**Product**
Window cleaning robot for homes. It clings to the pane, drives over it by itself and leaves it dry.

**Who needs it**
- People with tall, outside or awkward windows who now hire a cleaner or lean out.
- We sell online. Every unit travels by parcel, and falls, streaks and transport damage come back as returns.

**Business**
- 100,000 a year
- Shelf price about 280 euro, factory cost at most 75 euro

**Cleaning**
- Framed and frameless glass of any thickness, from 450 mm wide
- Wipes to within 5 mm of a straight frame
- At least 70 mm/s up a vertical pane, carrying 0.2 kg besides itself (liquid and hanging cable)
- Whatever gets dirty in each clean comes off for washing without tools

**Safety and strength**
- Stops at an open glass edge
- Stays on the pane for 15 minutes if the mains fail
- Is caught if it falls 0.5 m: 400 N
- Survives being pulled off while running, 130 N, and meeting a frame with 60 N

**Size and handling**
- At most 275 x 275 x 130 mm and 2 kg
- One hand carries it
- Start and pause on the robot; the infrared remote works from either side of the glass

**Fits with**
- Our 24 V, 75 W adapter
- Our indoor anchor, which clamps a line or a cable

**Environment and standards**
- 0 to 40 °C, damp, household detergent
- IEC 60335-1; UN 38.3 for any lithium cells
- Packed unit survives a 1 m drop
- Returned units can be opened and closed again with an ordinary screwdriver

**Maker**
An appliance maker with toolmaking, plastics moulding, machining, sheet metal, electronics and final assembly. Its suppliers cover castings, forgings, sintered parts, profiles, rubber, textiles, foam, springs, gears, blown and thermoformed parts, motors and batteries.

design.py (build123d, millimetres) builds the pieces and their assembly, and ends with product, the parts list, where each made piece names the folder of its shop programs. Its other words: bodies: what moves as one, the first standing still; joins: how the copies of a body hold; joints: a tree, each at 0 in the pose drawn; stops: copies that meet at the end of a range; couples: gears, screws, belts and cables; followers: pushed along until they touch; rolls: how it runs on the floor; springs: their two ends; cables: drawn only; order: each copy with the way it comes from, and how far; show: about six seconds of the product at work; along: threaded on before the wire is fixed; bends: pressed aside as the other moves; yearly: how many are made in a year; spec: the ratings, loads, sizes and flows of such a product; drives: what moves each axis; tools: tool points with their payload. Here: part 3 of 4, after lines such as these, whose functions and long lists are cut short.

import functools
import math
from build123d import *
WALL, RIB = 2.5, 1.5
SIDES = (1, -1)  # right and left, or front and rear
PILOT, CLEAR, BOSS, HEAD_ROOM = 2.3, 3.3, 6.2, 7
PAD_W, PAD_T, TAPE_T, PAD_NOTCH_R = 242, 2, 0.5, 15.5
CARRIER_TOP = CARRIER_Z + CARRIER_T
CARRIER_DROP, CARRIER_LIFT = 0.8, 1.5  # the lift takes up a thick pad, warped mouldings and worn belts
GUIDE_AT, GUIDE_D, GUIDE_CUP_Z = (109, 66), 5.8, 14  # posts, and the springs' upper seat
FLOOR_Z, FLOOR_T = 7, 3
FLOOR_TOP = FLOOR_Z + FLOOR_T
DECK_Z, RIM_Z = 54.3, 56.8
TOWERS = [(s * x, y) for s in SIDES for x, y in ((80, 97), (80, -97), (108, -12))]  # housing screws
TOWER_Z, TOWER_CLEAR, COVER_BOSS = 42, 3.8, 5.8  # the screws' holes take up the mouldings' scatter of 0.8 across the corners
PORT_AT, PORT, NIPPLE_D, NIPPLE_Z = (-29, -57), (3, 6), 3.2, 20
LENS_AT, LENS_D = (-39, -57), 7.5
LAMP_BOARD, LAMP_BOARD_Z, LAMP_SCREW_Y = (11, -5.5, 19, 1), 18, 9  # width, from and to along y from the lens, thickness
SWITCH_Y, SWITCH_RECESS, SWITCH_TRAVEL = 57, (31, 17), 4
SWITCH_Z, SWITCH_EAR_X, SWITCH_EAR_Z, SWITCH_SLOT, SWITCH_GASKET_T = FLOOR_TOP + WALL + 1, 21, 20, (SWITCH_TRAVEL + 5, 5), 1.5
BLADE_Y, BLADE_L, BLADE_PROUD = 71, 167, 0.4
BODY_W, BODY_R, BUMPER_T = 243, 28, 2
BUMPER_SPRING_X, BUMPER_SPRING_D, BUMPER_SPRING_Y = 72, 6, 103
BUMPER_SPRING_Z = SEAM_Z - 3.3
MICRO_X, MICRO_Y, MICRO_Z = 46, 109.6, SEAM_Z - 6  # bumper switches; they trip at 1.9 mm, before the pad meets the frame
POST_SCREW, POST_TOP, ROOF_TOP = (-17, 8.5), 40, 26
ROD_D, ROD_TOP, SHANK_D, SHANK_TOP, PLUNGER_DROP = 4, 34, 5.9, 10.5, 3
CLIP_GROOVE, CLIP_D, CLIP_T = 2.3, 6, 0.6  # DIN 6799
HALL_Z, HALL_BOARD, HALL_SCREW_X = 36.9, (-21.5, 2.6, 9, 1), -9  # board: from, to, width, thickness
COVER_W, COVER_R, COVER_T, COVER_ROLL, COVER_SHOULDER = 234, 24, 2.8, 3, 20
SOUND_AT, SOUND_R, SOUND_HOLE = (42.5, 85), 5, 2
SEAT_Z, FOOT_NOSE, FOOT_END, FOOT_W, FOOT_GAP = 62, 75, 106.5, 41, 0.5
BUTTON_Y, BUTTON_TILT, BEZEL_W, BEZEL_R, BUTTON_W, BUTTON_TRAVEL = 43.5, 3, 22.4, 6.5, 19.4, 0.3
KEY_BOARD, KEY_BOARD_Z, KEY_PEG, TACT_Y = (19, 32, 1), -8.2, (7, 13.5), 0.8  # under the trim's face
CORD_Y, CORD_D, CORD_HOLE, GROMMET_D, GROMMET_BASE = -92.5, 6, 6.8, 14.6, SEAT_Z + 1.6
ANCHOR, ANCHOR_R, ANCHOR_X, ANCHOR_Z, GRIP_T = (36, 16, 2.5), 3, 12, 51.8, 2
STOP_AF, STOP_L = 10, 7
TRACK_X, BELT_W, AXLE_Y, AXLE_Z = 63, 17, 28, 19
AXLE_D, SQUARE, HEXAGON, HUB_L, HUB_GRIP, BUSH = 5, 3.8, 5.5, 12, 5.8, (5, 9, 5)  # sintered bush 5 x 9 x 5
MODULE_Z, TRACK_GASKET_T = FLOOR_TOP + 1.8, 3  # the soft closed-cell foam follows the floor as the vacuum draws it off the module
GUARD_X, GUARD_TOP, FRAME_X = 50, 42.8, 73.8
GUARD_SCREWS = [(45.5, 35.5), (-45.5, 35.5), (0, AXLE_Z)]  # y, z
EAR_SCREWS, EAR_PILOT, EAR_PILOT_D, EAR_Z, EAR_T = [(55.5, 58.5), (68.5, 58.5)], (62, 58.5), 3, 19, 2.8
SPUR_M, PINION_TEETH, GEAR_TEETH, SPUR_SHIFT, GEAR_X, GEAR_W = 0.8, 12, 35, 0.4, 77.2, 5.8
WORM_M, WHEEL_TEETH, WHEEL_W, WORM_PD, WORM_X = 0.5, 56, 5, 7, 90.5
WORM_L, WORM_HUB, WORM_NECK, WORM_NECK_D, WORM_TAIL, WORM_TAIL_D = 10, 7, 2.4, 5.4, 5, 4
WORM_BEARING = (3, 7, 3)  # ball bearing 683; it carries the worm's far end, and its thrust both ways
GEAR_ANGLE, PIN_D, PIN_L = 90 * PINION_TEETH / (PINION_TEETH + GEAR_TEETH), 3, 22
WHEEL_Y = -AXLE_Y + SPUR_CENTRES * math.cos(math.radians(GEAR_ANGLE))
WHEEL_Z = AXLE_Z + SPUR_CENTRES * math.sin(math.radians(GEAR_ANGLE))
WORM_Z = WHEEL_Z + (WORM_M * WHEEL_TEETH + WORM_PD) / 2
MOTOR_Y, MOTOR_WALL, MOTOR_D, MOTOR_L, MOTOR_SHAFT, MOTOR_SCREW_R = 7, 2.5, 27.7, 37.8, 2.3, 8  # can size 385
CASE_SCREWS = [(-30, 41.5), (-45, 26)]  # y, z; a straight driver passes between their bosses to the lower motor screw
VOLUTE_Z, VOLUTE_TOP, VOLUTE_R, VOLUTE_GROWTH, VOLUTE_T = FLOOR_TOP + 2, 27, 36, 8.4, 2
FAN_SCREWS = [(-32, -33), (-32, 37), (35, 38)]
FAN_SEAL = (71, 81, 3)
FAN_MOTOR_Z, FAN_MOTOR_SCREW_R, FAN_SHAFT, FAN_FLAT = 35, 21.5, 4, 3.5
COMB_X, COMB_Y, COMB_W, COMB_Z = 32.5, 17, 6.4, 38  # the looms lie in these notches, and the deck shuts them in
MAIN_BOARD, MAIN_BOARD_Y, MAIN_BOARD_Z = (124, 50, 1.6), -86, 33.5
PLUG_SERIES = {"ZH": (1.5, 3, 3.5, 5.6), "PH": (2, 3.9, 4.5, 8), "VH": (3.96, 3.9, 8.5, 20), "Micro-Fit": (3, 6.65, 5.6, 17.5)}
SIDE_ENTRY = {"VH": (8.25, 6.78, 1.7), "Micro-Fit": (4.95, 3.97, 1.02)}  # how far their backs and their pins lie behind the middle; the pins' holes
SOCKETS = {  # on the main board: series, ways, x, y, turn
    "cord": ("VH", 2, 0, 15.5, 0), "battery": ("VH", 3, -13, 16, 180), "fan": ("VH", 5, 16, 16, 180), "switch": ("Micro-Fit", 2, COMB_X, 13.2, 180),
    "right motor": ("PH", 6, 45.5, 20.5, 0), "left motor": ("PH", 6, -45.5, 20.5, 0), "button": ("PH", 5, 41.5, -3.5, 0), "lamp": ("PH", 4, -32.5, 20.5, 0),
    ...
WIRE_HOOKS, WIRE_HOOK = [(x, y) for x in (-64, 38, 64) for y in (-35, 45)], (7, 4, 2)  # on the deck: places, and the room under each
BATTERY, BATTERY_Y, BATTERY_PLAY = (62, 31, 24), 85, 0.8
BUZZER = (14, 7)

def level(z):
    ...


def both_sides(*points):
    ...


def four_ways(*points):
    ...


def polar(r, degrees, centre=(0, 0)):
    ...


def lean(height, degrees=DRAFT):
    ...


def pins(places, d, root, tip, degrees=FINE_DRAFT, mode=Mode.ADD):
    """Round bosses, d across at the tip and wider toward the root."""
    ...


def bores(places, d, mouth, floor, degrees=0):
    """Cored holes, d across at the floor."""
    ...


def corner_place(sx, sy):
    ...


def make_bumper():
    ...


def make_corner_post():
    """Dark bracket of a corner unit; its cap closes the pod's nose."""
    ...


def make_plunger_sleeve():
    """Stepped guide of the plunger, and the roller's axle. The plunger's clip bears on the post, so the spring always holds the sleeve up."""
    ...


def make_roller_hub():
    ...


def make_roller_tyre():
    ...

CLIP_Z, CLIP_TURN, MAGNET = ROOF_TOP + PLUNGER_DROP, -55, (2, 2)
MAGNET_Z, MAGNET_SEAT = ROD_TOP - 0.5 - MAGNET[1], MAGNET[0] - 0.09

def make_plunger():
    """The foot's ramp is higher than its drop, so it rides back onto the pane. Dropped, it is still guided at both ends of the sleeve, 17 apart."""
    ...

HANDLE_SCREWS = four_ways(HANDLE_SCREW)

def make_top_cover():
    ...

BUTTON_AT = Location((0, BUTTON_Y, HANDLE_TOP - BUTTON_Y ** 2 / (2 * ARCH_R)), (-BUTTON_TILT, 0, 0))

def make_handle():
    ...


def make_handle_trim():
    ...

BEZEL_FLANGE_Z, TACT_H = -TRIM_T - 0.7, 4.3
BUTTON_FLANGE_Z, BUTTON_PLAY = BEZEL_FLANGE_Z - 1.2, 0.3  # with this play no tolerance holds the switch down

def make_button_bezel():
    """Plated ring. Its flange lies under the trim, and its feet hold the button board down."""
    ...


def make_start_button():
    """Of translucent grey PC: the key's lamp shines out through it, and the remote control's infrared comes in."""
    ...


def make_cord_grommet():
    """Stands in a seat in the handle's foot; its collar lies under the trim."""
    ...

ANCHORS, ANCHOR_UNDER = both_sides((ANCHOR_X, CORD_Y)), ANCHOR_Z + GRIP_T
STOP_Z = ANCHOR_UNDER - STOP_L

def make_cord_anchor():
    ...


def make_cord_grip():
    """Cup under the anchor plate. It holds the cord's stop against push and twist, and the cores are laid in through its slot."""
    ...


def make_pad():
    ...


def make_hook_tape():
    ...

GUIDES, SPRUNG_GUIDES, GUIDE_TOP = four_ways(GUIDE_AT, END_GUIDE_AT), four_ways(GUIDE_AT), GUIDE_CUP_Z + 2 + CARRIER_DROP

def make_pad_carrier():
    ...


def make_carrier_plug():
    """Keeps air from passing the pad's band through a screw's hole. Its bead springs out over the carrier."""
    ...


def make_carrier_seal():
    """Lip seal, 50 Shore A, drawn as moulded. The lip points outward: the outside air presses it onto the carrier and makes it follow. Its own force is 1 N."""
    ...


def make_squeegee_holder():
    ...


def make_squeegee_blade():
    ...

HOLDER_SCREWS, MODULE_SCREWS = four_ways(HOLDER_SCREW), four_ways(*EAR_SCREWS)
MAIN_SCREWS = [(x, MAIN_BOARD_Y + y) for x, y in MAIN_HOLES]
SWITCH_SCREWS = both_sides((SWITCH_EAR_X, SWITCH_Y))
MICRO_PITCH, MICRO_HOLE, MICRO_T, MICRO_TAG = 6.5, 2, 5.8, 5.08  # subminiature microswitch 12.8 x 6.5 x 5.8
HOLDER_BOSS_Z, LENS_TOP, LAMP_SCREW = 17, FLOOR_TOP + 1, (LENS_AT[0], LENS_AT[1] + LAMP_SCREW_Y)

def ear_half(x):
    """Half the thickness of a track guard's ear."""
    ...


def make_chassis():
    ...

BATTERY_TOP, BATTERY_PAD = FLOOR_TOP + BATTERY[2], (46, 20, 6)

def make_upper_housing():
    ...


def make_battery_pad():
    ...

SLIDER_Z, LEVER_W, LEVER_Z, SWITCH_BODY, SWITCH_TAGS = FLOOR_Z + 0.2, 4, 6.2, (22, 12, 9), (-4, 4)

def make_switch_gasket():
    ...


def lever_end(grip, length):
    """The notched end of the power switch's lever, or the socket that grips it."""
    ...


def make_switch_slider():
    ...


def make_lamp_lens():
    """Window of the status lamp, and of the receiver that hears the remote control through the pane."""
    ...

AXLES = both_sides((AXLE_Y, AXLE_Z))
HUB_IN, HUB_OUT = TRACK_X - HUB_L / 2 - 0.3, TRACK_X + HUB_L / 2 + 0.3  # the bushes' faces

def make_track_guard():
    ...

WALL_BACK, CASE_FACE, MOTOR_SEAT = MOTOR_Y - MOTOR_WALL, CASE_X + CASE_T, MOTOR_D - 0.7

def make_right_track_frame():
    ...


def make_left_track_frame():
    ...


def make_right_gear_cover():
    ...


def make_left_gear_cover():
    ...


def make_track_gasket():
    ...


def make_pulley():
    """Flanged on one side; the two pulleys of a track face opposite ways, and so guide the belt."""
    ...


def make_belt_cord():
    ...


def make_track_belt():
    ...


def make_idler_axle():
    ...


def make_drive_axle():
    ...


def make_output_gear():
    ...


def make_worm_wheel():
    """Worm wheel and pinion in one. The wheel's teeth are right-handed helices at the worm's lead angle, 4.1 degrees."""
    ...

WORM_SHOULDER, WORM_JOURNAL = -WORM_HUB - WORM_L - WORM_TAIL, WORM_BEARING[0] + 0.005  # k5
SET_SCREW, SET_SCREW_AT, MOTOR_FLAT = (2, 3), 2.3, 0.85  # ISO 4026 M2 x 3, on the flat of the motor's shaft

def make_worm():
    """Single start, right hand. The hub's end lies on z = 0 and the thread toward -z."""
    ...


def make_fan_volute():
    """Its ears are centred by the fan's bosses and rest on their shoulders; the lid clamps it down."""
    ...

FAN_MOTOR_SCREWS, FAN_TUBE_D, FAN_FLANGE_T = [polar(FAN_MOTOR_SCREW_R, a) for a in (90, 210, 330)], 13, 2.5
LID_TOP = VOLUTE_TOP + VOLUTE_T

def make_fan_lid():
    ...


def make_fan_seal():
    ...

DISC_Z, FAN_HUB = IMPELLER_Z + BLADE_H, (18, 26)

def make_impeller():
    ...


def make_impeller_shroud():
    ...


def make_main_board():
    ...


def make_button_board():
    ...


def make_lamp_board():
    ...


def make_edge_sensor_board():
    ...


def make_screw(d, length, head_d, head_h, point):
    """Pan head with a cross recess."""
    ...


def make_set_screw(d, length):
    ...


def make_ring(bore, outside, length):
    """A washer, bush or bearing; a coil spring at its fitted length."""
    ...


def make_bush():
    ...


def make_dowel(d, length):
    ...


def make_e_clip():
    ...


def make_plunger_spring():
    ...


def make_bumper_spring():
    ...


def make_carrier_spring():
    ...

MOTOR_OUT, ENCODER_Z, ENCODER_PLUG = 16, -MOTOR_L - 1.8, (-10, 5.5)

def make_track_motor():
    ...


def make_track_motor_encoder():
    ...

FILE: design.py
def make_track_motor_shaft():
    with BuildPart() as shaft:
        pins([(0, 0)], MOTOR_SHAFT - 0.01, MOTOR_OUT, ENCODER_Z - 5, 0)
        chamfer(shaft.edges().group_by(Axis.Z)[-1], 0.3)
        with Locations((MOTOR_FLAT, 0, 4)):
            Box(MOTOR_SHAFT, MOTOR_SHAFT, MOTOR_OUT, align=(Align.MIN, Align.CENTER, Align.MIN), mode=Mode.SUBTRACT)
        pins([(0, 0)], 13, ENCODER_Z - 1.8, ENCODER_Z - 4.8, 0)  # magnet disc
    return shaft.part


FAN_BEARING, FAN_TUBE, FAN_STATOR, FAN_DRIVER_Z = (4, 9, 4), (VOLUTE_TOP, 53), (43, 53), 39.5  # bearing 684


def make_fan_motor_bracket():
    with BuildPart() as bracket:
        with BuildSketch(level(FAN_MOTOR_Z)):
            Circle(16)
            for x, y in FAN_MOTOR_SCREWS:
                SlotCenterPoint((0.8 * x, 0.8 * y), (x, y), 8)
        extrude(amount=FAN_FLANGE_T)
        pins([(0, 0)], FAN_TUBE_D, *FAN_TUBE, 0)
        pins([(0, 0)], FAN_TUBE_D + 4, FAN_MOTOR_Z, FAN_DRIVER_Z, 0)
        bores([(0, 0)], FAN_BEARING[1], *FAN_TUBE)
        bores(FAN_MOTOR_SCREWS, CLEAR, FAN_MOTOR_Z, FAN_DRIVER_Z)
    return bracket.part


def make_fan_motor_driver():
    with BuildPart() as driver:
        with BuildSketch(level(FAN_DRIVER_Z)):
            Circle(18)
            Rectangle(14, 24, align=(Align.CENTER, Align.MAX))
            Circle(FAN_TUBE_D / 2, mode=Mode.SUBTRACT)
        extrude(amount=1.2)
    return driver.part


def make_fan_motor_stator():
    with BuildPart() as stator:
        with BuildSketch(level(FAN_STATOR[0])):
            Circle(14)
            Circle(FAN_TUBE_D / 2, mode=Mode.SUBTRACT)
            with PolarLocations(12, 9):
                Rectangle(6, 1.2, mode=Mode.SUBTRACT)
        extrude(amount=FAN_STATOR[1] - FAN_STATOR[0])
    return stator.part


def make_fan_motor_rotor():
    top = FAN_STATOR[1] + 4
    with BuildPart() as rotor:
        pins([(0, 0)], 34.5, FAN_STATOR[0] - 1, top, 0)
        chamfer(rotor.edges().group_by(Axis.Z)[-1], 1)
        bores([(0, 0)], 28.8, FAN_STATOR[0] - 1, top - 1.5)
        bores([polar(9.5, a) for a in range(0, 360, 60)], 5, top, top - 1.5)
        pins([(0, 0)], 5.6, top, FAN_TUBE[1] + 0.1, 0)
        pins([(0, 0)], FAN_SHAFT - 0.02, top, FAN_HUB[0], 0)
        pins([(0, 0)], CLIP_GROOVE, FAN_HUB[0], FAN_HUB[0] - CLIP_T - 0.05, 0)  # groove for the impeller's clip
        pins([(0, 0)], FAN_SHAFT - 0.1, FAN_HUB[0] - CLIP_T - 0.05, FAN_HUB[0] - 2.2, 0)
        chamfer(rotor.edges().group_by(Axis.Z)[0], 0.3)
        with Locations((FAN_FLAT, 0, FAN_HUB[1])):
            Box(FAN_SHAFT, FAN_SHAFT, FAN_HUB[1], align=(Align.CENTER, Align.CENTER, Align.MAX), mode=Mode.SUBTRACT)
    return rotor.part


LEVER_HINGE, LEVER_REACH, LEVER_FREE, LEVER_STOP = (-5.4, 5.3), 25, 12.5, 2  # it trips at 5 degrees
LEVER_LIFT = math.degrees(math.asin((BODY_W / 2 - BUMPER_T - lean(MICRO_Z + 4.5 - FLOOR_Z) - MICRO_Y - LEVER_HINGE[1] - 0.15) / LEVER_REACH))  # on the skirt


def make_microswitch():
    with BuildPart() as case:
        with Locations((0, 1.75, MICRO_T / 2)):
            Box(12.8, 6.5, MICRO_T)
        chamfer(case.edges().filter_by(Axis.Z), 0.4)
        bores(both_sides((MICRO_PITCH / 2, 0)), MICRO_HOLE, 0, MICRO_T)
        with Locations((-1.5, 3.6, MICRO_T / 2)):
            Box(2.5, 2.8, 1.7, mode=Mode.SUBTRACT)
        with Locations((*LEVER_HINGE, MICRO_T / 2)):
            Cylinder(0.65, 3.4, mode=Mode.SUBTRACT)
        with Locations(*[(x, -3.25, MICRO_T / 2) for x in (-MICRO_TAG, 0, MICRO_TAG)]):
            Box(0.5, 3.5, 1.2)  # terminals
    return case.part

def make_microswitch_lever():
    with BuildPart() as lever:
        with Locations(Location((*LEVER_HINGE, MICRO_T / 2), (0, 0, LEVER_LIFT))):
            Cylinder(0.6, 3.2)
            Box(LEVER_REACH, 0.3, 3.2, align=(Align.MIN, Align.CENTER, Align.CENTER))
        with Locations((-1.5, 4.85, MICRO_T / 2)):
            Cylinder(0.8, 2.1, rotation=(90, 0, 0))
    return lever.part


def make_tact_switch():
    with BuildPart() as body:
        Box(6, 6, 3.5, align=(Align.CENTER, Align.CENTER, Align.MIN))
        with Locations(*four_ways((3.7, 2.25))):
            Box(1.6, 0.7, 0.3, align=(Align.CENTER, Align.CENTER, Align.MIN))
        bores([(0, 0)], 3.6, 3.5, 1.5 - BUTTON_TRAVEL)
    return body.part


def make_tact_switch_stem():
    with BuildPart() as stem:
        pins([(0, 0)], 3.5, 1.5, TACT_H, 0)
    return stem.part


def make_power_switch():
    with BuildPart() as body:
        with Locations((0, 0, SWITCH_Z)):
            Box(*SWITCH_BODY, align=(Align.CENTER, Align.CENTER, Align.MIN))
        with BuildSketch(level(SWITCH_EAR_Z)):
            SlotCenterToCenter(2 * SWITCH_EAR_X, 8)
        extrude(amount=1.5)
        bores(both_sides((SWITCH_EAR_X, 0)), CLEAR, SWITCH_EAR_Z, SWITCH_EAR_Z + 1.5)
        with Locations(*[(x, 0, SWITCH_Z + SWITCH_BODY[2]) for x in SWITCH_TAGS]):
            Box(0.6, 2.8, 4, align=(Align.CENTER, Align.CENTER, Align.MIN))  # tags
        with Locations((0, 0, SWITCH_Z + 3)):
            Box(10 + SWITCH_TRAVEL, 7.2, 3.2, mode=Mode.SUBTRACT)
        with Locations((0, 0, SWITCH_Z)):
            Box(LEVER_W + SWITCH_TRAVEL + 0.4, LEVER_W + 0.4, 3, mode=Mode.SUBTRACT)
    return body.part


def make_power_switch_lever():
    with BuildPart() as lever:
        with Locations((0, 0, SWITCH_Z + 3)):
            Box(10, 7, 3)
        add(lever_end(0, SWITCH_Z + 3 - LEVER_Z))
    return lever.part


def make_cord_stop():
    with BuildPart() as stop:
        with BuildSketch():
            RegularPolygon(STOP_AF / 2, 6, major_radius=False)
            Circle(CORD_D / 2, mode=Mode.SUBTRACT)
        extrude(amount=STOP_L)
    return stop.part


def make_battery():
    with BuildPart() as battery:
        Box(*BATTERY, align=(Align.CENTER, Align.CENTER, Align.MIN))
        fillet(battery.edges().filter_by(Axis.X), 2)
    return battery.part


def make_buzzer():
    with BuildPart() as buzzer:
        pins([(0, 0)], BUZZER[0], 0, BUZZER[1], 0)
        chamfer(buzzer.edges().filter_by(GeomType.CIRCLE), 0.4)
        bores([(0, 0)], 2, BUZZER[1], BUZZER[1] - 2)
    return buzzer.part


MAIN_TOP, SENSOR_AT, SENSOR_H = MAIN_BOARD_Z + MAIN_BOARD[2], (PORT_AT[0], 4), 9


@functools.cache
def make_socket(series, ways):
    """A keyed header with its plug in it."""
    pitch, ends, width, height = PLUG_SERIES[series]
    length = pitch * (ways - 1) + ends
    with BuildPart(mode=Mode.PRIVATE) as socket:
        Box(length, width, 0.7 * height, align=(Align.CENTER, Align.CENTER, Align.MIN))
        with Locations((0, width / 2, 0.7 * height)):
            Box(length - 3, 1.2, height, mode=Mode.SUBTRACT)  # keyway
        Box(length - 1.2, width - 1.4, height, align=(Align.CENTER, Align.CENTER, Align.MIN))
    return socket.part


def make_side_socket(series, ways):
    """A side-entry header and its plug, lying with the mouth toward -y."""
    with BuildPart() as socket:
        add(Location((0, SIDE_ENTRY[series][0], PLUG_SERIES[series][2] / 2), (90, 0, 0)) * make_socket(series, ways))
    return socket.part


def make_vacuum_sensor():
    with BuildPart() as sensor:
        Box(7, 7, 3.5, align=(Align.CENTER, Align.CENTER, Align.MIN))
        pins([(0, 0)], 3, 3.5, SENSOR_H, 0)
        bores([(0, 0)], 1, SENSOR_H, 3.5)
    return sensor.part


def make_vacuum_tube():
    """From the pressure port's nipple over to the sensor's."""
    near, far, top = PORT_AT[1], MAIN_BOARD_Y + SENSOR_AT[1], MAIN_TOP + SENSOR_H + 1
    with BuildPart() as tube:
        with BuildLine(Plane.YZ.offset(PORT_AT[0])):
            Line((near, NIPPLE_Z - 5), (near, top))
            RadiusArc((near, top), (far, top), (far - near) / 2)
            Line((far, top), (far, top - 6))
        with BuildSketch(level(NIPPLE_Z - 5)):
            with Locations(PORT_AT):
                Circle(2.3)
                Circle(1.3, mode=Mode.SUBTRACT)
        sweep()
    return tube.part


# Places

CORNERS = four_ways((1, 1))  # front right, front left, rear right, rear left
CORNER_NAMES = ["front right", "front left", "rear right", "rear left"]
TURNED, FLIPPED = Rot(0, 0, 180), Rot(180, 0, 0)
ACROSS = Location(Plane.YZ)


def on_axle(side, y, z, turn=0, x=0, way=1):
    """Places a track piece with its z outward along an axle, and its x turned up from the front."""
    return Location(Plane((side * x, y, z), (0, *polar(1, turn)), (side * way, 0, 0)))


def on_motor(side, along=0):
    return Location(Plane((side * WORM_X, MOTOR_Y - along, WORM_Z), (0, 0, 1), (0, -1, 0)))


def on_board(x, y, turn=0):
    return Location((x, MAIN_BOARD_Y + y, MAIN_TOP), (0, 0, turn))


def at_points(points, z, turn=Location()):
    return [Pos(x, y, z) * turn for x, y in points]


def on_end(sx, sy, x, y, z):
    """At a bumper, with y toward it."""
    return Location((sx * x, sy * y, z), (0, 0, 0 if sy > 0 else 180))


def at_switch(sx, sy):
    """At a bumper switch, with its lever pointing to the side."""
    return on_end(sx, sy, MICRO_X, MICRO_Y, MICRO_Z) * (Location() if sx == sy else Location((0, 0, MICRO_T), (0, 180, 0)))


if __name__ == "__main__":
    screw, long_screw = (make_screw(2.9, length, 5.5, 2.4, 2.3) for length in (9.5, 13))
    small_screw, motor_screw = make_screw(2.2, 6.5, 4.2, 1.8, 1.75), make_screw(2.5, 5, 5, 2.1, 0.3)
    bumper, holder, blade, guard, pulley = make_bumper(), make_squeegee_holder(), make_squeegee_blade(), make_track_guard(), make_pulley()
    post, sleeve, hub, tyre, plunger = make_corner_post(), make_plunger_sleeve(), make_roller_hub(), make_roller_tyre(), make_plunger()
    clip, magnet, sensor_board, micro, lever = make_e_clip(), make_dowel(*MAGNET), make_edge_sensor_board(), make_microswitch(), make_microswitch_lever()
    plunger_spring, bumper_spring, carrier_spring = make_plunger_spring(), make_bumper_spring(), make_carrier_spring()
    belt, gasket, drive_axle, idler_axle, bush = make_track_belt(), make_track_gasket(), make_drive_axle(), make_idler_axle(), make_bush()
    gear, wheel, worm, pin = make_output_gear(), make_worm_wheel(), make_worm(), make_dowel(PIN_D, PIN_L)
    motor, encoder, motor_shaft = make_track_motor(), make_track_motor_encoder(), make_track_motor_shaft()
    belt_cord, worm_bearing = make_belt_cord(), make_ring(*WORM_BEARING)
    washer, fan_bearing, set_screw, plug = make_ring(3.2, 9, 0.8), make_ring(*FAN_BEARING), make_set_screw(*SET_SCREW), make_carrier_plug()
    corners, ends = [corner_place(*c) for c in CORNERS], [Location(), TURNED]
    key_top, worm_start = Pos(0, TACT_Y, KEY_BOARD_Z + KEY_BOARD[2]), MOTOR_Y - WHEEL_Y - WORM_L / 2 - WORM_HUB

    def sockets(series, ways):
        socket = make_side_socket(series, ways) if series in SIDE_ENTRY else make_socket(series, ways)
        return [on_board(*s[2:]) * socket for s in SOCKETS.values() if s[:2] == (series, ways)]

    assembly = Compound(children=[
        make_chassis(),  # Chassis-1
        make_upper_housing(),  # Upper housing-1
        make_top_cover(),  # Top cover-1
        *[place * long_screw for place in at_points(TOWERS, TOWER_Z - WALL, FLIPPED)],  # Housing screw
        make_handle(),  # Handle-1
        make_handle_trim(),  # Handle trim-1
        *[place * screw for place in at_points(HANDLE_SCREWS, SEAT_Z - COVER_T, FLIPPED)],  # Handle screw
        BUTTON_AT * make_button_bezel(),  # Button bezel-1
        BUTTON_AT * make_start_button(),  # Start button-1
        BUTTON_AT * Pos(0, 0, KEY_BOARD_Z) * make_button_board(),  # Button board-1
        BUTTON_AT * key_top * make_tact_switch(),  # Tact switch-1
        BUTTON_AT * key_top * make_tact_switch_stem(),  # Tact switch stem-1
        make_cord_grommet(),  # Cord grommet-1
        Pos(0, CORD_Y) * make_cord_grip(),  # Cord grip-1
        Pos(0, CORD_Y, STOP_Z) * make_cord_stop(),  # Cord stop-1
        Pos(0, CORD_Y, ANCHOR_UNDER) * make_cord_anchor(),  # Cord anchor-1
        *[place * long_screw for place in at_points(ANCHORS, ANCHOR_UNDER + ANCHOR[2])],  # Anchor screw
        *[place * bumper for place in ends],  # Bumper
        *[on_end(*c, BUMPER_SPRING_X, BUMPER_SPRING_Y, BUMPER_SPRING_Z) * Rot(-90, 0, 0) * bumper_spring for c in CORNERS],  # Bumper spring
        *[at_switch(*c) * micro for c in CORNERS],  # Bumper switch
        *[at_switch(*c) * lever for c in CORNERS],  # Bumper switch lever
        *[place * post for place in corners],  # Corner post
        *[place * Pos(POST_SCREW[0], s * POST_SCREW[1], POST_TOP + BUMPER_T) * screw for place in corners for s in SIDES],  # Post screw
        *[place * sleeve for place in corners],  # Plunger sleeve
        *[place * hub for place in corners],  # Roller hub
        *[place * tyre for place in corners],  # Roller tyre
        *[place * plunger for place in corners],  # Plunger
        *[place * Pos(0, 0, SHANK_TOP) * plunger_spring for place in corners],  # Plunger spring
        *[place * Location((0, 0, CLIP_Z), (0, 0, CLIP_TURN)) * clip for place in corners],  # Plunger clip
        *[place * Pos(0, 0, MAGNET_Z) * magnet for place in corners],  # Plunger magnet
        *[place * Pos(0, 0, HALL_Z + HALL_BOARD[3]) * FLIPPED * sensor_board for place in corners],  # Edge sensor board
        *[place * Pos(HALL_SCREW_X, 0, HALL_Z + HALL_BOARD[3]) * small_screw for place in corners],  # Sensor screw
        make_pad(),  # Pad-1
        Pos(0, 0, PAD_T) * make_hook_tape(),  # Hook tape-1
        make_pad_carrier(),  # Pad carrier-1
        make_carrier_seal(),  # Carrier seal-1
        *[place * carrier_spring for place in at_points(SPRUNG_GUIDES, CARRIER_TOP)],  # Carrier spring
        *[place * washer for place in at_points(GUIDES, GUIDE_TOP)],  # Carrier washer
        *[place * screw for place in at_points(GUIDES, GUIDE_TOP + 0.8)],  # Carrier screw
        *[place * plug for place in at_points(TOWERS, 0)],  # Carrier plug
        *[place * Pos(0, BLADE_Y) * holder for place in ends],  # Squeegee holder
        *[place * Pos(0, BLADE_Y) * blade for place in ends],  # Squeegee blade
        *[place * screw for place in at_points(HOLDER_SCREWS, FLOOR_Z - 1.8, FLIPPED)],  # Squeegee screw
        ACROSS * make_right_track_frame(),  # Right track frame-1
        ACROSS * make_left_track_frame(),  # Left track frame-1
        ACROSS * make_right_gear_cover(),  # Right gear cover-1
        ACROSS * make_left_gear_cover(),  # Left gear cover-1
        *[place * ACROSS * guard for place in ends],  # Track guard
        *[Pos(s * TRACK_X, 0, MODULE_Z - TRACK_GASKET_T) * gasket for s in SIDES],  # Track gasket
        *[on_axle(s, 0, AXLE_Z, x=TRACK_X) * belt for s in SIDES],  # Track belt
        *[on_axle(s, 0, AXLE_Z, x=TRACK_X) * belt_cord for s in SIDES],  # Belt cord
        *[on_axle(s, -way * AXLE_Y, AXLE_Z, 180, TRACK_X, way) * pulley for s in SIDES for way in SIDES],  # Pulley
        *[on_axle(s, -AXLE_Y, AXLE_Z) * drive_axle for s in SIDES],  # Drive axle
        *[on_axle(s, AXLE_Y, AXLE_Z) * idler_axle for s in SIDES],  # Idler axle
        *[on_axle(s, y, z, x=x) * bush for s in SIDES for x in (HUB_OUT, HUB_IN - BUSH[2]) for y, z in AXLES],  # Bush
        *[on_axle(s, -AXLE_Y, AXLE_Z) * gear for s in SIDES],  # Output gear
        *[on_axle(s, WHEEL_Y, WHEEL_Z, 270 + s * 180 / PINION_TEETH) * wheel for s in SIDES],  # Worm wheel
        *[on_axle(s, WHEEL_Y, WHEEL_Z, x=FRAME_X) * pin for s in SIDES],  # Wheel pin
        *[on_motor(s, worm_start) * Rot(0, 180, 0) * worm for s in SIDES],  # Worm
        *[on_motor(s, worm_start - WORM_SHOULDER) * worm_bearing for s in SIDES],  # Worm bearing
        *[on_motor(s, worm_start + SET_SCREW_AT) * Location((MOTOR_FLAT + SET_SCREW[1], 0, 0), (0, 90, 0)) * set_screw for s in SIDES],  # Worm screw
        *[on_motor(s) * motor for s in SIDES],  # Track motor
        *[on_motor(s) * encoder for s in SIDES],  # Track motor encoder
        *[on_motor(s) * motor_shaft for s in SIDES],  # Track motor shaft
        *[on_motor(s, MOTOR_WALL) * Pos(k * MOTOR_SCREW_R, 0) * motor_screw for s in SIDES for k in SIDES],  # Motor screw
        *[on_axle(s, y, z, x=GUARD_X, way=-1) * screw for s in SIDES for y, z in GUARD_SCREWS],  # Guard screw
        *[on_axle(s, y, z, x=CASE_FACE) * screw for s in SIDES for y, z in CASE_SCREWS],  # Gear cover screw
        *[Pos(x, y, EAR_Z + ear_half(x)) * screw for x, y in MODULE_SCREWS],  # Module screw
        Pos(0, 0, VOLUTE_Z - FAN_SEAL[2]) * make_fan_seal(),  # Fan seal-1
        make_fan_volute(),  # Fan volute-1
        make_fan_lid(),  # Fan lid-1
        make_impeller(),  # Impeller-1
        make_impeller_shroud(),  # Impeller shroud-1
        Pos(0, 0, FAN_HUB[0] - CLIP_T) * clip,  # Impeller clip-1
        make_fan_motor_bracket(),  # Fan motor bracket-1
        make_fan_motor_driver(),  # Fan motor driver-1
        make_fan_motor_stator(),  # Fan motor stator-1
        make_fan_motor_rotor(),  # Fan motor rotor-1
        *[Pos(0, 0, z) * fan_bearing for z in (FAN_TUBE[0], FAN_TUBE[1] - FAN_BEARING[2])],  # Fan motor bearing
        *[place * screw for place in at_points(FAN_MOTOR_SCREWS, FAN_MOTOR_Z + FAN_FLANGE_T)],  # Fan motor screw
        *[place * screw for place in at_points(FAN_SCREWS, LID_TOP)],  # Fan screw
        Pos(0, SWITCH_Y, SWITCH_Z - SWITCH_GASKET_T) * make_switch_gasket(),  # Switch gasket-1
        Pos(0, SWITCH_Y) * make_power_switch(),  # Power switch-1
        Pos(SWITCH_TRAVEL / 2, SWITCH_Y) * make_power_switch_lever(),  # Power switch lever-1
        Pos(SWITCH_TRAVEL / 2, SWITCH_Y) * make_switch_slider(),  # Switch slider-1
        *[place * screw for place in at_points(SWITCH_SCREWS, SWITCH_EAR_Z + 1.5)],  # Switch screw
        Pos(*LENS_AT) * make_lamp_lens(),  # Lamp lens-1
        Location((*LENS_AT, LAMP_BOARD_Z + LAMP_BOARD[3]), (0, 180, 0)) * make_lamp_board(),  # Lamp board-1
        Pos(*LAMP_SCREW, LAMP_BOARD_Z + LAMP_BOARD[3]) * small_screw,  # Lamp screw-1
        Pos(0, BATTERY_Y, FLOOR_TOP) * make_battery(),  # Battery-1
        Pos(0, BATTERY_Y, BATTERY_TOP) * make_battery_pad(),  # Battery pad-1
        Pos(*SOUND_AT, DECK_Z) * make_buzzer(),  # Buzzer-1
        Pos(0, MAIN_BOARD_Y, MAIN_BOARD_Z) * make_main_board(),  # Main board-1
        *[place * screw for place in at_points(MAIN_SCREWS, MAIN_TOP)],  # Board screw
        on_board(*SENSOR_AT) * make_vacuum_sensor(),  # Vacuum sensor-1
        make_vacuum_tube(),  # Vacuum tube-1
        *sockets("VH", 2),  # Supply socket
        *sockets("Micro-Fit", 2),  # Switch socket
        *sockets("VH", 3),  # Battery socket
        *sockets("VH", 5),  # Fan socket
        *sockets("PH", 6),  # Motor socket
        *sockets("PH", 5),  # Button socket
        *sockets("PH", 4),  # Lamp socket
        *sockets("PH", 3),  # Sensor socket
        *sockets("PH", 2),  # Signal socket
        *sockets("ZH", 2),  # Buzzer socket
    ])


# The product

def named(piece, *numbers):
    return [f"{piece}-{n}" for n in numbers or (1,)]


def several(piece, count, first=1):
    return named(piece, *range(first, first + count))


def made(material, finish, **more):
    return {"material": material, "finish": finish, **more}


def unit(name, material, finish, grams, **more):
    return {"bought": name, "material": material, "finish": finish, "grams": grams, **more}


def put(copies, way=None, travel=30):
    return {"put": copies} | ({"from": way, "travel": travel} if way else {})


def lead(d, finish, corners, last="frame"):
    """A lead through these corners, each bent at a little over three diameters."""
    points, radius = [Vector(c) for c in corners], 3.05 * d
    ways = [(b - a).normalized() for a, b in zip(points, points[1:])]
    through = [(points[0], ways[0])]
    for corner, before, after in zip(points[1:], ways, ways[1:]):
        reach = lean(radius, before.get_angle(after) / 2)
        through += [(p, way) for p, way in ((corner - before * reach, before), (corner + after * reach, after)) if (p - through[-1][0]).length > 0.6]
    if (points[-1] - through[-1][0]).length < 0.6:
        through.pop()
    return {"d": d, "finish": finish, "through": [["frame", list(p), list(way)] for p, way in through] + [[last, list(points[-1]), list(ways[-1])]]}


def loom(d, colours, corners, last="frame", beside=(1, 0, 0), tags=()):
    """Wires that run side by side round the same corners, and part at the end for terminals that lie so far along x."""
    points = [Vector(c) for c in corners]
    ways = [(b - a).normalized() for a, b in zip(points, points[1:])]
    side = Vector(beside) * d
    shifts = [side]
    for before, after in zip(ways, ways[1:]):
        shifts.append(side - before * (side.dot(after) / (1 + before.dot(after))))
        side = shifts[-1] - after * shifts[-1].dot(after)
    colours = colours.split()
    wires = [[p + shift * (k - (len(colours) - 1) / 2) for p, shift in zip(points, [*shifts, side])] for k in range(len(colours))]
    for wire, x in zip(sorted(wires, key=lambda wire: wire[-1].X), sorted(tags)):
        wire[-2:] = [Vector(points[-1].X + x, p.Y, p.Z) for p in wire[-2:]]
    return [lead(d, f"{colour} rubber", wire, last) for colour, wire in zip(colours, wires)]


def from_plug(name, z, run=None):
    """Up out of a plug on the main board to the height at which its lead runs, and on from there by so much in x and y."""
    series, _, x, y, _ = SOCKETS[name]
    rise = [(x, MAIN_BOARD_Y + y, height) for height in (MAIN_TOP + PLUG_SERIES[series][3], z)]
    return rise + [(x + run[0], MAIN_BOARD_Y + y + run[1], z)] if run else rise


def from_side_plug(name, run):
    """Straight out of a side-entry plug, along the board."""
    series, _, x, y, turn = SOCKETS[name]
    width, mated = PLUG_SERIES[series][2:]
    return [(*polar(mated - SIDE_ENTRY[series][0] + length, turn - 90, (x, MAIN_BOARD_Y + y)), MAIN_TOP + width / 2) for length in (0, run)]


UP, DOWN, GREY, WHITE = [0, 0, 1], [0, 0, -1], "#c4c6c8 plastic", "#f6f6f6 plastic"
RATIO = WHEEL_TEETH * GEAR_TEETH / PINION_TEETH
MOTOR_RPM = 7500  # 83 mm/s; the greased gearbox passes 41%, so 8 mN m give 0.53 N m, and the bridge's limit of 0.58 A gives 0.8 N m. Climbing takes 0.31 N m
TRACK_MOTOR = f"brushed DC motor 385, 24 V 0.4 A, 9000 rpm idle, {MOTOR_RPM} rpm at 8 mN m, with Hall encoder"
FAN_MOTOR = "brushless fan motor 24 V 55 W, two ball bearings, with speed output and a driver board that holds 19000 rpm down to 12 V"
MICROSWITCH = "limit switch KW10 with long hinge lever 25, 12.8 x 6.5 x 5.8, 1 A, trips 7.6 above its holes, 1.3 overtravel"
TACT = "tact switch TS-1166, 6 mm square, 4.3 high, SMD, 12 V 50 mA, 5.1 N (520 gf)"
POWER_SWITCH = "sealed slide switch, 30 V 6 A, 4 mm travel, notched lever"

made_pieces = {
    "Chassis": made("PC-ABS", "#cfd0cc plastic"), "Upper housing": made("PC-ABS", GREY), "Top cover": made("ABS", WHITE),
    "Handle": made("PC-ABS", WHITE), "Handle trim": made("aluminium 5052-H32", "aluminium", set=True), "Button bezel": made("ABS", "chrome"),
    "Start button": made("PC", "translucent #b8babc plastic"), "Cord grommet": made("TPE", "#6c6e70 plastic"), "Bumper": made("ABS", GREY),
    "Corner post": made("PC", "black plastic"), "Plunger sleeve": made("PA6", "black plastic"), "Roller hub": made("acetal (POM)", "black plastic"),
    "Roller tyre": made("TPE", "black rubber"), "Plunger": made("acetal (POM)", "#e2e2e0 plastic"),
    "Plunger spring": made("stainless steel 304", "stainless steel"), "Bumper spring": made("stainless steel 304", "stainless steel"),
    "Carrier spring": made("stainless steel 304", "stainless steel"), "Pad": made("fabric", "#c9c7c3 fabric"), "Hook tape": made("fabric", "#8e8e8e fabric"),
    "Pad carrier": made("ABS", GREY), "Carrier seal": made("silicone", "#4a4c4e rubber"), "Squeegee holder": made("ABS", "#cfd0cc plastic"),
    "Squeegee blade": made("silicone", "#dededa rubber"), "Right track frame": made("PA6-GF30", "#3a3c3e plastic"),
    "Left track frame": made("PA6-GF30", "#3a3c3e plastic"), "Right gear cover": made("PA6-GF30", "#3a3c3e plastic"),
    "Left gear cover": made("PA6-GF30", "#3a3c3e plastic"), "Track guard": made("PA6-GF30", "#3a3c3e plastic"), "Track gasket": made("foam", "black foam"),
    "Track belt": made("rubber EPDM", "#88898a rubber"), "Pulley": made("PC", "#d8d8d4 plastic"), "Drive axle": made("stainless steel 304", "stainless steel"),
    "Idler axle": made("stainless steel 304", "stainless steel"), "Output gear": made("zinc", "zinc alloy"),
    "Worm wheel": made("acetal (POM)", "white plastic"), "Worm": made("brass C360", "brass"), "Fan seal": made("foam", "black foam"),
    "Fan volute": made("ABS", "#505356 plastic"), "Fan lid": made("ABS", "#505356 plastic"), "Impeller": made("PC", "#e6e6e0 plastic"),
    "Impeller shroud": made("PC", "#e6e6e0 plastic"), "Switch slider": made("TPU", "#c8281e plastic"), "Lamp lens": made("PC", "clear"),
    "Switch gasket": made("foam", "black foam"), "Carrier plug": made("TPE", "#8e8e8e rubber"),
    "Battery pad": made("foam", "black foam"), "Main board": made("FR4", "green"), "Button board": made("FR4", "green"), "Edge sensor board": made("FR4", "green"),
    "Lamp board": made("FR4", "green"), "Cord grip": made("PA6", "black plastic"), "Cord anchor": made("galvanised steel S350GD", "zinc steel"),
}
bought_pieces = {
    **{f"{use} screw": {"bought": "TAPPING 2.9x9.5"}
       for use in ("Handle", "Post", "Carrier", "Guard", "Gear cover", "Module", "Fan motor", "Fan", "Switch", "Board")},
    **{f"{use} screw": {"bought": "TAPPING 2.9x13"} for use in ("Housing", "Anchor")},
    **{f"{use} screw": {"bought": "TAPPING 2.2x6.5"} for use in ("Sensor", "Lamp")},
    "Squeegee screw": {"bought": "TAPPING 2.9x9.5", "material": "stainless steel 304", "finish": "stainless steel"},
    "Motor screw": {"bought": "ISO7045 M2.5x5"}, "Worm screw": {"bought": "ISO4026 M2x3"},  # both are set with threadlocker
    "Plunger clip": {"bought": "DIN6799 2.3"}, "Impeller clip": {"bought": "DIN6799 2.3"}, "Plunger magnet": {"bought": "MAGNET 2x2"},
    "Wheel pin": {"bought": "ISO2338 3x22"}, "Worm bearing": unit("ball bearing 683ZZ, 3 x 7 x 3", "steel", "steel", 0.45),
    "Belt cord": unit("polyester cord 0.4 for timing belts, 14 turns", "fabric", "#d8d0b8 fabric", 0.5),
    "Carrier washer": unit("large washer ISO7093 M3, 9 x 0.8", "zinc steel", "zinc steel", 0.35),
    "Bush": unit("sintered bronze bush 5 x 9 x 5", "sintered bronze", "bronze", 1.5),
    "Track motor": unit(TRACK_MOTOR, "steel", "zinc steel", 76, threads=[{"male": False, "d": 2.5, "pitch": 0.45, "from": [x, 0, 0], "to": [x, 0, -3.5]}
                                                                         for x in (-MOTOR_SCREW_R, MOTOR_SCREW_R)]),
    "Track motor encoder": unit(TRACK_MOTOR, "FR4", "green", 3), "Track motor shaft": unit(TRACK_MOTOR, "steel", "steel", 4),
    "Fan motor bracket": unit(FAN_MOTOR, "zinc alloy", "zinc alloy", 30), "Fan motor driver": unit(FAN_MOTOR, "FR4", "green", 6),
    "Fan motor stator": unit(FAN_MOTOR, "copper on silicon steel", "copper", 36), "Fan motor rotor": unit(FAN_MOTOR, "steel", "zinc steel", 44),
    "Fan motor bearing": unit(FAN_MOTOR, "steel", "steel", 1),
    "Bumper switch": unit(MICROSWITCH, "pbt", "black plastic", 0.5), "Bumper switch lever": unit(MICROSWITCH, "stainless steel 301", "stainless steel", 0.1),
    "Tact switch": unit(TACT, "pbt", "black plastic", 0.2), "Tact switch stem": unit(TACT, "pbt", "grey plastic", 0.05),
    "Power switch": unit(POWER_SWITCH, "pa6", "black plastic", 5), "Power switch lever": unit(POWER_SWITCH, "pa6", "black plastic", 0.5),
    "Cord stop": unit("copper stop sleeve for 6 mm cord, hexagon crimp 10 x 7, holds 1 kN", "copper", "copper", 3.6),
    "Battery": unit("lithium polymer battery pack 14.8 V 600 mAh 15 C, with thermistor and 10 A protection and balancing board", "lithium polymer",
                    "#2a5caa plastic", 87),
    "Buzzer": unit("piezo buzzer 14 x 7, 3.3 V, with leads", "pbt", "black plastic", 1),
    "Vacuum tube": unit("silicone tube 2.6 x 4.6", "silicone", "#e8e8e0 rubber", 1, tube=4.6),
    "Vacuum sensor": unit("gauge pressure sensor XGZP6859D, -10 to 0 kPa, 3.3 V", "pps", "black plastic", 0.4),
}
# Plugs are alike only where their pins are: the cord doesn't fit the power switch's socket, nor a bumper switch the buzzer's
SOCKET_KINDS = {"Supply": ("VH", 2), "Switch": ("Micro-Fit", 2), "Battery": ("VH", 3), "Fan": ("VH", 5), "Motor": ("PH", 6), "Button": ("PH", 5),
                "Lamp": ("PH", 4), "Sensor": ("PH", 3), "Signal": ("PH", 2), "Buzzer": ("ZH", 2)}
SOCKET_COPIES = []
for use, (series, ways) in SOCKET_KINDS.items():
    maker, rating, grams = {"VH": ("JST", "side entry, 10 A", 0.7), "Micro-Fit": ("Molex", "side entry, 8.5 A", 0.6), "PH": ("JST", "2 A", 0.1),
                            "ZH": ("JST", "1 A", 0.05)}[series]
    bought_pieces[f"{use} socket"] = unit(f"{maker} {series} {ways}-way header with plug, {rating}", "pa66", "white plastic", round(grams * ways, 1))
    SOCKET_COPIES += several(f"{use} socket", sum(socket[:2] == (series, ways) for socket in SOCKETS.values()))
BUTTON_AXIS = [0, math.sin(math.radians(BUTTON_TILT)), math.cos(math.radians(BUTTON_TILT))]

bodies = {
    "frame": ["Chassis-1"],
    "fan": ["Fan motor rotor-1", "Impeller-1", "Impeller shroud-1", "Impeller clip-1"],
    "carrier": ["Pad carrier-1", "Hook tape-1", "Pad-1", *several("Carrier washer", 8), *several("Carrier screw", 8), *several("Carrier plug", 6)],
    "button": ["Start button-1", "Tact switch stem-1"],
    "slider": ["Switch slider-1", "Power switch lever-1"],
}
joins = [
    ["Handle trim-1", "Handle-1", "stake"], ["Handle trim-1", "Handle-1", "glue"], ["Tact switch-1", "Button board-1", "solder"],
    ["Hook tape-1", "Pad carrier-1", "glue"], ["Carrier seal-1", "Chassis-1", "press"], ["Fan seal-1", "Fan volute-1", "glue"],
    ["Pad-1", "Hook tape-1", "glue"],  # hook and loop
    ["Impeller shroud-1", "Impeller-1", "weld"], ["Impeller-1", "Fan motor rotor-1", "press"], ["Switch slider-1", "Power switch lever-1", "snap"],
    ["Lamp lens-1", "Chassis-1", "glue"], ["Battery pad-1", "Battery-1", "glue"], ["Buzzer-1", "Upper housing-1", "glue"],
    *[[copy, "Fan motor bracket-1", "press"] for copy in ("Fan motor stator-1", *several("Fan motor bearing", 2))],  # as the motor is sold
    ["Switch gasket-1", "Chassis-1", "glue"], ["Impeller clip-1", "Fan motor rotor-1", "snap"],
    *[[copy, "Pad carrier-1", "press"] for copy in several("Carrier plug", 6)],
    ["Vacuum tube-1", "Chassis-1", "press"], ["Vacuum tube-1", "Vacuum sensor-1", "press"],
    *[[copy, "Main board-1", "solder"] for copy in (*SOCKET_COPIES, "Vacuum sensor-1")],
]

joints = [
    {"name": "fan", "type": "hinge", "on": "frame", "moves": "fan", "at": [0, 0, FAN_MOTOR_Z], "axis": DOWN},
    {"name": "pad float", "type": "slide", "on": "frame", "moves": "carrier", "at": [0, 0, GUIDE_CUP_Z], "axis": UP, "range": [-CARRIER_DROP, CARRIER_LIFT],
     "lifted": True},
    {"name": "start", "type": "slide", "on": "frame", "moves": "button", "at": list(BUTTON_AT.position), "axis": BUTTON_AXIS, "range": [-BUTTON_TRAVEL, BUTTON_PLAY],
     "holds_by": ["Tact switch stem-1", "Tact switch-1"]},  # the switch's dome pushes it back; the button only rests on the stem
    {"name": "power", "type": "slide", "on": "frame", "moves": "slider", "at": [0, SWITCH_Y, SWITCH_Z], "axis": [1, 0, 0], "range": [-SWITCH_TRAVEL, 0],
     "holds_by": ["Power switch lever-1", "Power switch-1"]},
]
stops = [
    {"joint": "pad float", "at": -CARRIER_DROP, "between": ["Carrier washer-1", "Chassis-1"]},
    {"joint": "pad float", "at": CARRIER_LIFT, "between": ["Pad carrier-1", "Chassis-1"]},
    {"joint": "start", "at": BUTTON_PLAY, "between": ["Start button-1", "Button bezel-1"]},
    {"joint": "start", "at": -BUTTON_TRAVEL, "between": ["Tact switch stem-1", "Tact switch-1"]},
    *[{"joint": "power", "at": end, "between": ["Power switch lever-1", "Power switch-1"]} for end in (-SWITCH_TRAVEL, 0)],
]
springs = [{"copy": f"Carrier spring-{n}", "from": ["carrier", [x, y, CARRIER_TOP]], "to": ["frame", [x, y, GUIDE_CUP_Z]]}
           for n, (x, y) in enumerate(SPRUNG_GUIDES, 1)]
drives = [{"joint": "fan", "by": ["Fan motor stator-1", "Fan motor rotor-1"], "rated": 0.02, "peak": 0.05, "speed": 19000 * 6}]
couples, followers, track_steps, bumper_steps, bumper_fits = [], [], [], [], []

# Supply: the adapter's 24 V, 3.1 A, comes by the cord to the main board, through a 5 A fuse and a diode. The battery's 14.8 V joins it through a 7 A
# fuse and a 10 A diode, and runs the fan at 80% speed (16 W) for 15 minutes; the tracks stand still meanwhile. A charger with thermistor input and timer
# fills it at 0.3 A to 16.6 V, between 0 and 40 C, also with the switch off. The power switch cuts both sources: behind it lie the motor rail (fan 55 W
# at most: 2.3 A at 24 V, 4.6 A at 12 V; tracks 0.4 A each, limited to 0.58 A) and a step-down converter for 3.3 V, 0.1 A.
# If the fan reaches its 55 W, the controller pauses charging and holds the two tracks to 15 W together, to stay within the adapter's 75 W.
# Cord, battery and fan have 10 A plugs, the switch one of 8.5 A, and all four wires of 0.75 mm2. The fan has its own driver (fan lead: supply, PWM, speed). Each track motor has a
# DRV8871 bridge (motor lead: two power and four encoder cores). Each Hall sensor and each bumper switch has a lead to the controller; the button lead
# brings the start/pause key, its lamp and one infrared receiver, the lamp lead the status lamp and the receiver that faces the pane. Buzzer and lamp have
# a transistor each; the vacuum sensor sits on the board.
# Looms under the deck lie in the fan lid's combs. Those of the edge sensors, button and buzzer lie on it, under hooks, and are plugged in through its
# window after the bumpers are on. Where a plug has more ways than its loom has wires here, the others run beside them
HIGH, LOW, LOWEST, ENCODER_END = 50.4, 48, 46, (WORM_X, MOTOR_Y - ENCODER_Z + 1.2 + ENCODER_PLUG[1], WORM_Z + ENCODER_PLUG[0])
POWER_Z, OVER_DECK, COMB_RUN = MAIN_TOP + PLUG_SERIES["VH"][2] / 2, DECK_Z + 0.6, COMB_Y + 8
KEY_END = tuple((BUTTON_AT * Pos(0, KEY_BOARD[1] / 2, KEY_BOARD_Z + 2)).position)
EDGE_LANE, KEY_LANE, LAMP_LANE, LAMP_END_Z = WIRE_HOOKS[-1][0] - 1, WIRE_HOOKS[2][0], LENS_AT[0] - 1.5, LAMP_BOARD_Z - 1.5
cables = [
    lead(CORD_D, "#d4d4d4 rubber", [(0, CORD_Y, STOP_Z), (0, CORD_Y, 108), (9, -126, 92), (60, -129, 50),
                                    (176, -133, 12), (184, -95, 3), (BODY_W / 2 + 2, -92, 3)]),
    *loom(1.8, "red black", [(0, CORD_Y, STOP_Z), (0, CORD_Y, POWER_Z), from_side_plug("cord", 0)[0]]),
    *loom(1.8, "red black white", [*from_side_plug("battery", 8), (-COMB_X, -COMB_RUN, POWER_Z), (-COMB_X, COMB_RUN, POWER_Z), (-42, 60, 29),
                                   (-42, BATTERY_Y, 29), (-BATTERY[0] / 2, BATTERY_Y, 29)]),
    *loom(1.8, "red black blue yellow", [*from_side_plug("fan", 5), (0, -38, 41.6), (0, -22, 41.6)]),
    *loom(1.8, "red orange", [*from_side_plug("switch", 8), (COMB_X, -COMB_RUN, POWER_Z), (COMB_X, COMB_RUN + 5, POWER_Z), (0, SWITCH_Y - 12, POWER_Z),
                              (0, SWITCH_Y, POWER_Z), (0, SWITCH_Y, SWITCH_Z + SWITCH_BODY[2] + 4)], tags=SWITCH_TAGS),
    *loom(0.9, "red black blue green", [*from_plug("button", OVER_DECK, (0, 12)), (KEY_LANE - 1.3, -56, OVER_DECK),
                                        (KEY_LANE - 1.3, 52, OVER_DECK), (0, 66, OVER_DECK), (0, 91, OVER_DECK), (0, 91, 74), (0, 68, 101), KEY_END]),
    *loom(0.9, "red black", [*from_plug("buzzer", OVER_DECK, (0, 19)), (KEY_LANE + 1.6, -56, OVER_DECK), (KEY_LANE + 1.6, 52, OVER_DECK),
                             (SOUND_AT[0], 66, OVER_DECK + 1.6), (SOUND_AT[0], SOUND_AT[1] - BUZZER[0] / 2, OVER_DECK + 1.6)]),
    *loom(0.9, "red black blue green", [*from_plug("lamp", LOWEST), (LAMP_LANE, -56, LOWEST), (LAMP_LANE, -34, LOWEST), (LAMP_LANE, -34, LAMP_END_Z),
                                        (LAMP_LANE, LENS_AT[1] + LAMP_BOARD[2], LAMP_END_Z)]),
]

for n, (s, side) in enumerate(zip(SIDES, ("right", "left")), 1):
    frame, gear_cover, out, inward = f"{side.title()} track frame-1", f"{side.title()} gear cover-1", [s, 0, 0], [-s, 0, 0]
    drive_pulley, idler = several("Pulley", 2, 2 * n - 1)
    frame_bushes, guard_bushes = several("Bush", 2, 4 * n - 3), several("Bush", 2, 4 * n - 1)
    bodies |= {f"{side} drive": [drive_pulley, f"Drive axle-{n}", f"Output gear-{n}"], f"{side} idler": [idler, f"Idler axle-{n}"],
               f"{side} worm wheel": [f"Worm wheel-{n}"], f"{side} rotor": [f"Track motor shaft-{n}", f"Worm-{n}", f"Worm screw-{n}", f"Worm bearing-{n}"]}
    joins += [[drive_pulley, f"Drive axle-{n}", "press"], [idler, f"Idler axle-{n}", "press"],
              [f"Wheel pin-{n}", frame, "press"], [f"Track gasket-{n}", "Chassis-1", "glue"],
              [f"Squeegee blade-{n}", f"Squeegee holder-{n}", "snap"], [f"Worm bearing-{n}", f"Worm-{n}", "press"],
              [f"Track belt-{n}", f"Belt cord-{n}", "overmould"],
              *[[bush, frame, "press"] for bush in frame_bushes], *[[bush, f"Track guard-{n}", "press"] for bush in guard_bushes]]
    joints += [{"name": name, "type": "hinge", "on": "frame", "moves": body, "at": at, "axis": axis} for name, body, at, axis in (
        (f"{side} track", f"{side} drive", [s * TRACK_X, -AXLE_Y, AXLE_Z], [-1, 0, 0]),
        (f"{side} idler", f"{side} idler", [s * TRACK_X, AXLE_Y, AXLE_Z], [-1, 0, 0]),
        (f"{side} worm wheel", f"{side} worm wheel", [s * WORM_X, WHEEL_Y, WHEEL_Z], [-1, 0, 0]),
        (f"{side} rotor", f"{side} rotor", [s * WORM_X, MOTOR_Y, WORM_Z], [0, 1, 0]))]
    couples += [{"follows": f"{side} idler", "drive": f"{side} track", "between": [idler, drive_pulley], "belt": f"Track belt-{n}"},
                {"follows": f"{side} worm wheel", "drive": f"{side} track", "ratio": -GEAR_TEETH / PINION_TEETH, "between": [f"Worm wheel-{n}", f"Output gear-{n}"]},
                {"follows": f"{side} rotor", "drive": f"{side} worm wheel", "ratio": -WHEEL_TEETH, "between": [f"Worm-{n}", f"Worm wheel-{n}"]}]
    drives += [{"joint": f"{side} track", "by": [f"Track motor-{n}", f"Track motor shaft-{n}"], "rated": 0.5, "peak": 0.8, "speed": MOTOR_RPM * 6 / RATIO}]
    cables += loom(1.2, "red black grey white", [*from_plug(f"{side} motor", LOW, (0, 13)), (s * COMB_X, -COMB_RUN, LOW), (s * COMB_X, COMB_RUN, LOW),
                                                 (s * 70, 66, LOW), (s * WORM_X, 66, ENCODER_END[2]), (s * WORM_X, *ENCODER_END[1:])])
    track_steps += [
        {"group": f"{side} worm", "steps": [put([f"Worm-{n}"]), put([f"Worm bearing-{n}"], [0, -1, 0], 10)]},
        {"group": f"{side} belt", "steps": [put([f"Belt cord-{n}"]), {"put": [f"Track belt-{n}"], "in_place": "poured"}]},
        {"group": f"{side} drive", "steps": [put([drive_pulley]), put([f"Drive axle-{n}"], out)]},
        {"group": f"{side} idler", "steps": [put([idler]), put([f"Idler axle-{n}"], out)]},
        {"group": f"{side} guard", "steps": [put([f"Track guard-{n}"]), put(guard_bushes, out)]},
        {"group": f"{side} pulleys", "steps": [put([f"@{side} idler"]), put([f"@{side} belt"], inward), put([f"@{side} drive"], inward, 40)]},
        {"group": f"{side} track", "steps": [
            put([frame]), put(frame_bushes, inward), put([f"Wheel pin-{n}"], out), put([f"@{side} worm"], out),
            put([f"Track motor-{n}", f"Track motor encoder-{n}", f"Track motor shaft-{n}"], [0, 1, 0], 60),
            put(several("Motor screw", 2, 2 * n - 1), [0, -1, 0], 12), put([f"Worm screw-{n}"], UP, 10),
            put([f"@{side} pulleys"], inward, 40), put([f"@{side} guard"], inward), put(several("Guard screw", 3, 3 * n - 2), inward),
            put([f"Output gear-{n}"], out), put([f"Worm wheel-{n}"], out), put([gear_cover], out), put(several("Gear cover screw", 2, 2 * n - 1), out)]},
        {"group": f"squeegee {n}", "steps": [put([f"Squeegee holder-{n}"]), put([f"Squeegee blade-{n}"], DOWN, 10)]},
    ]
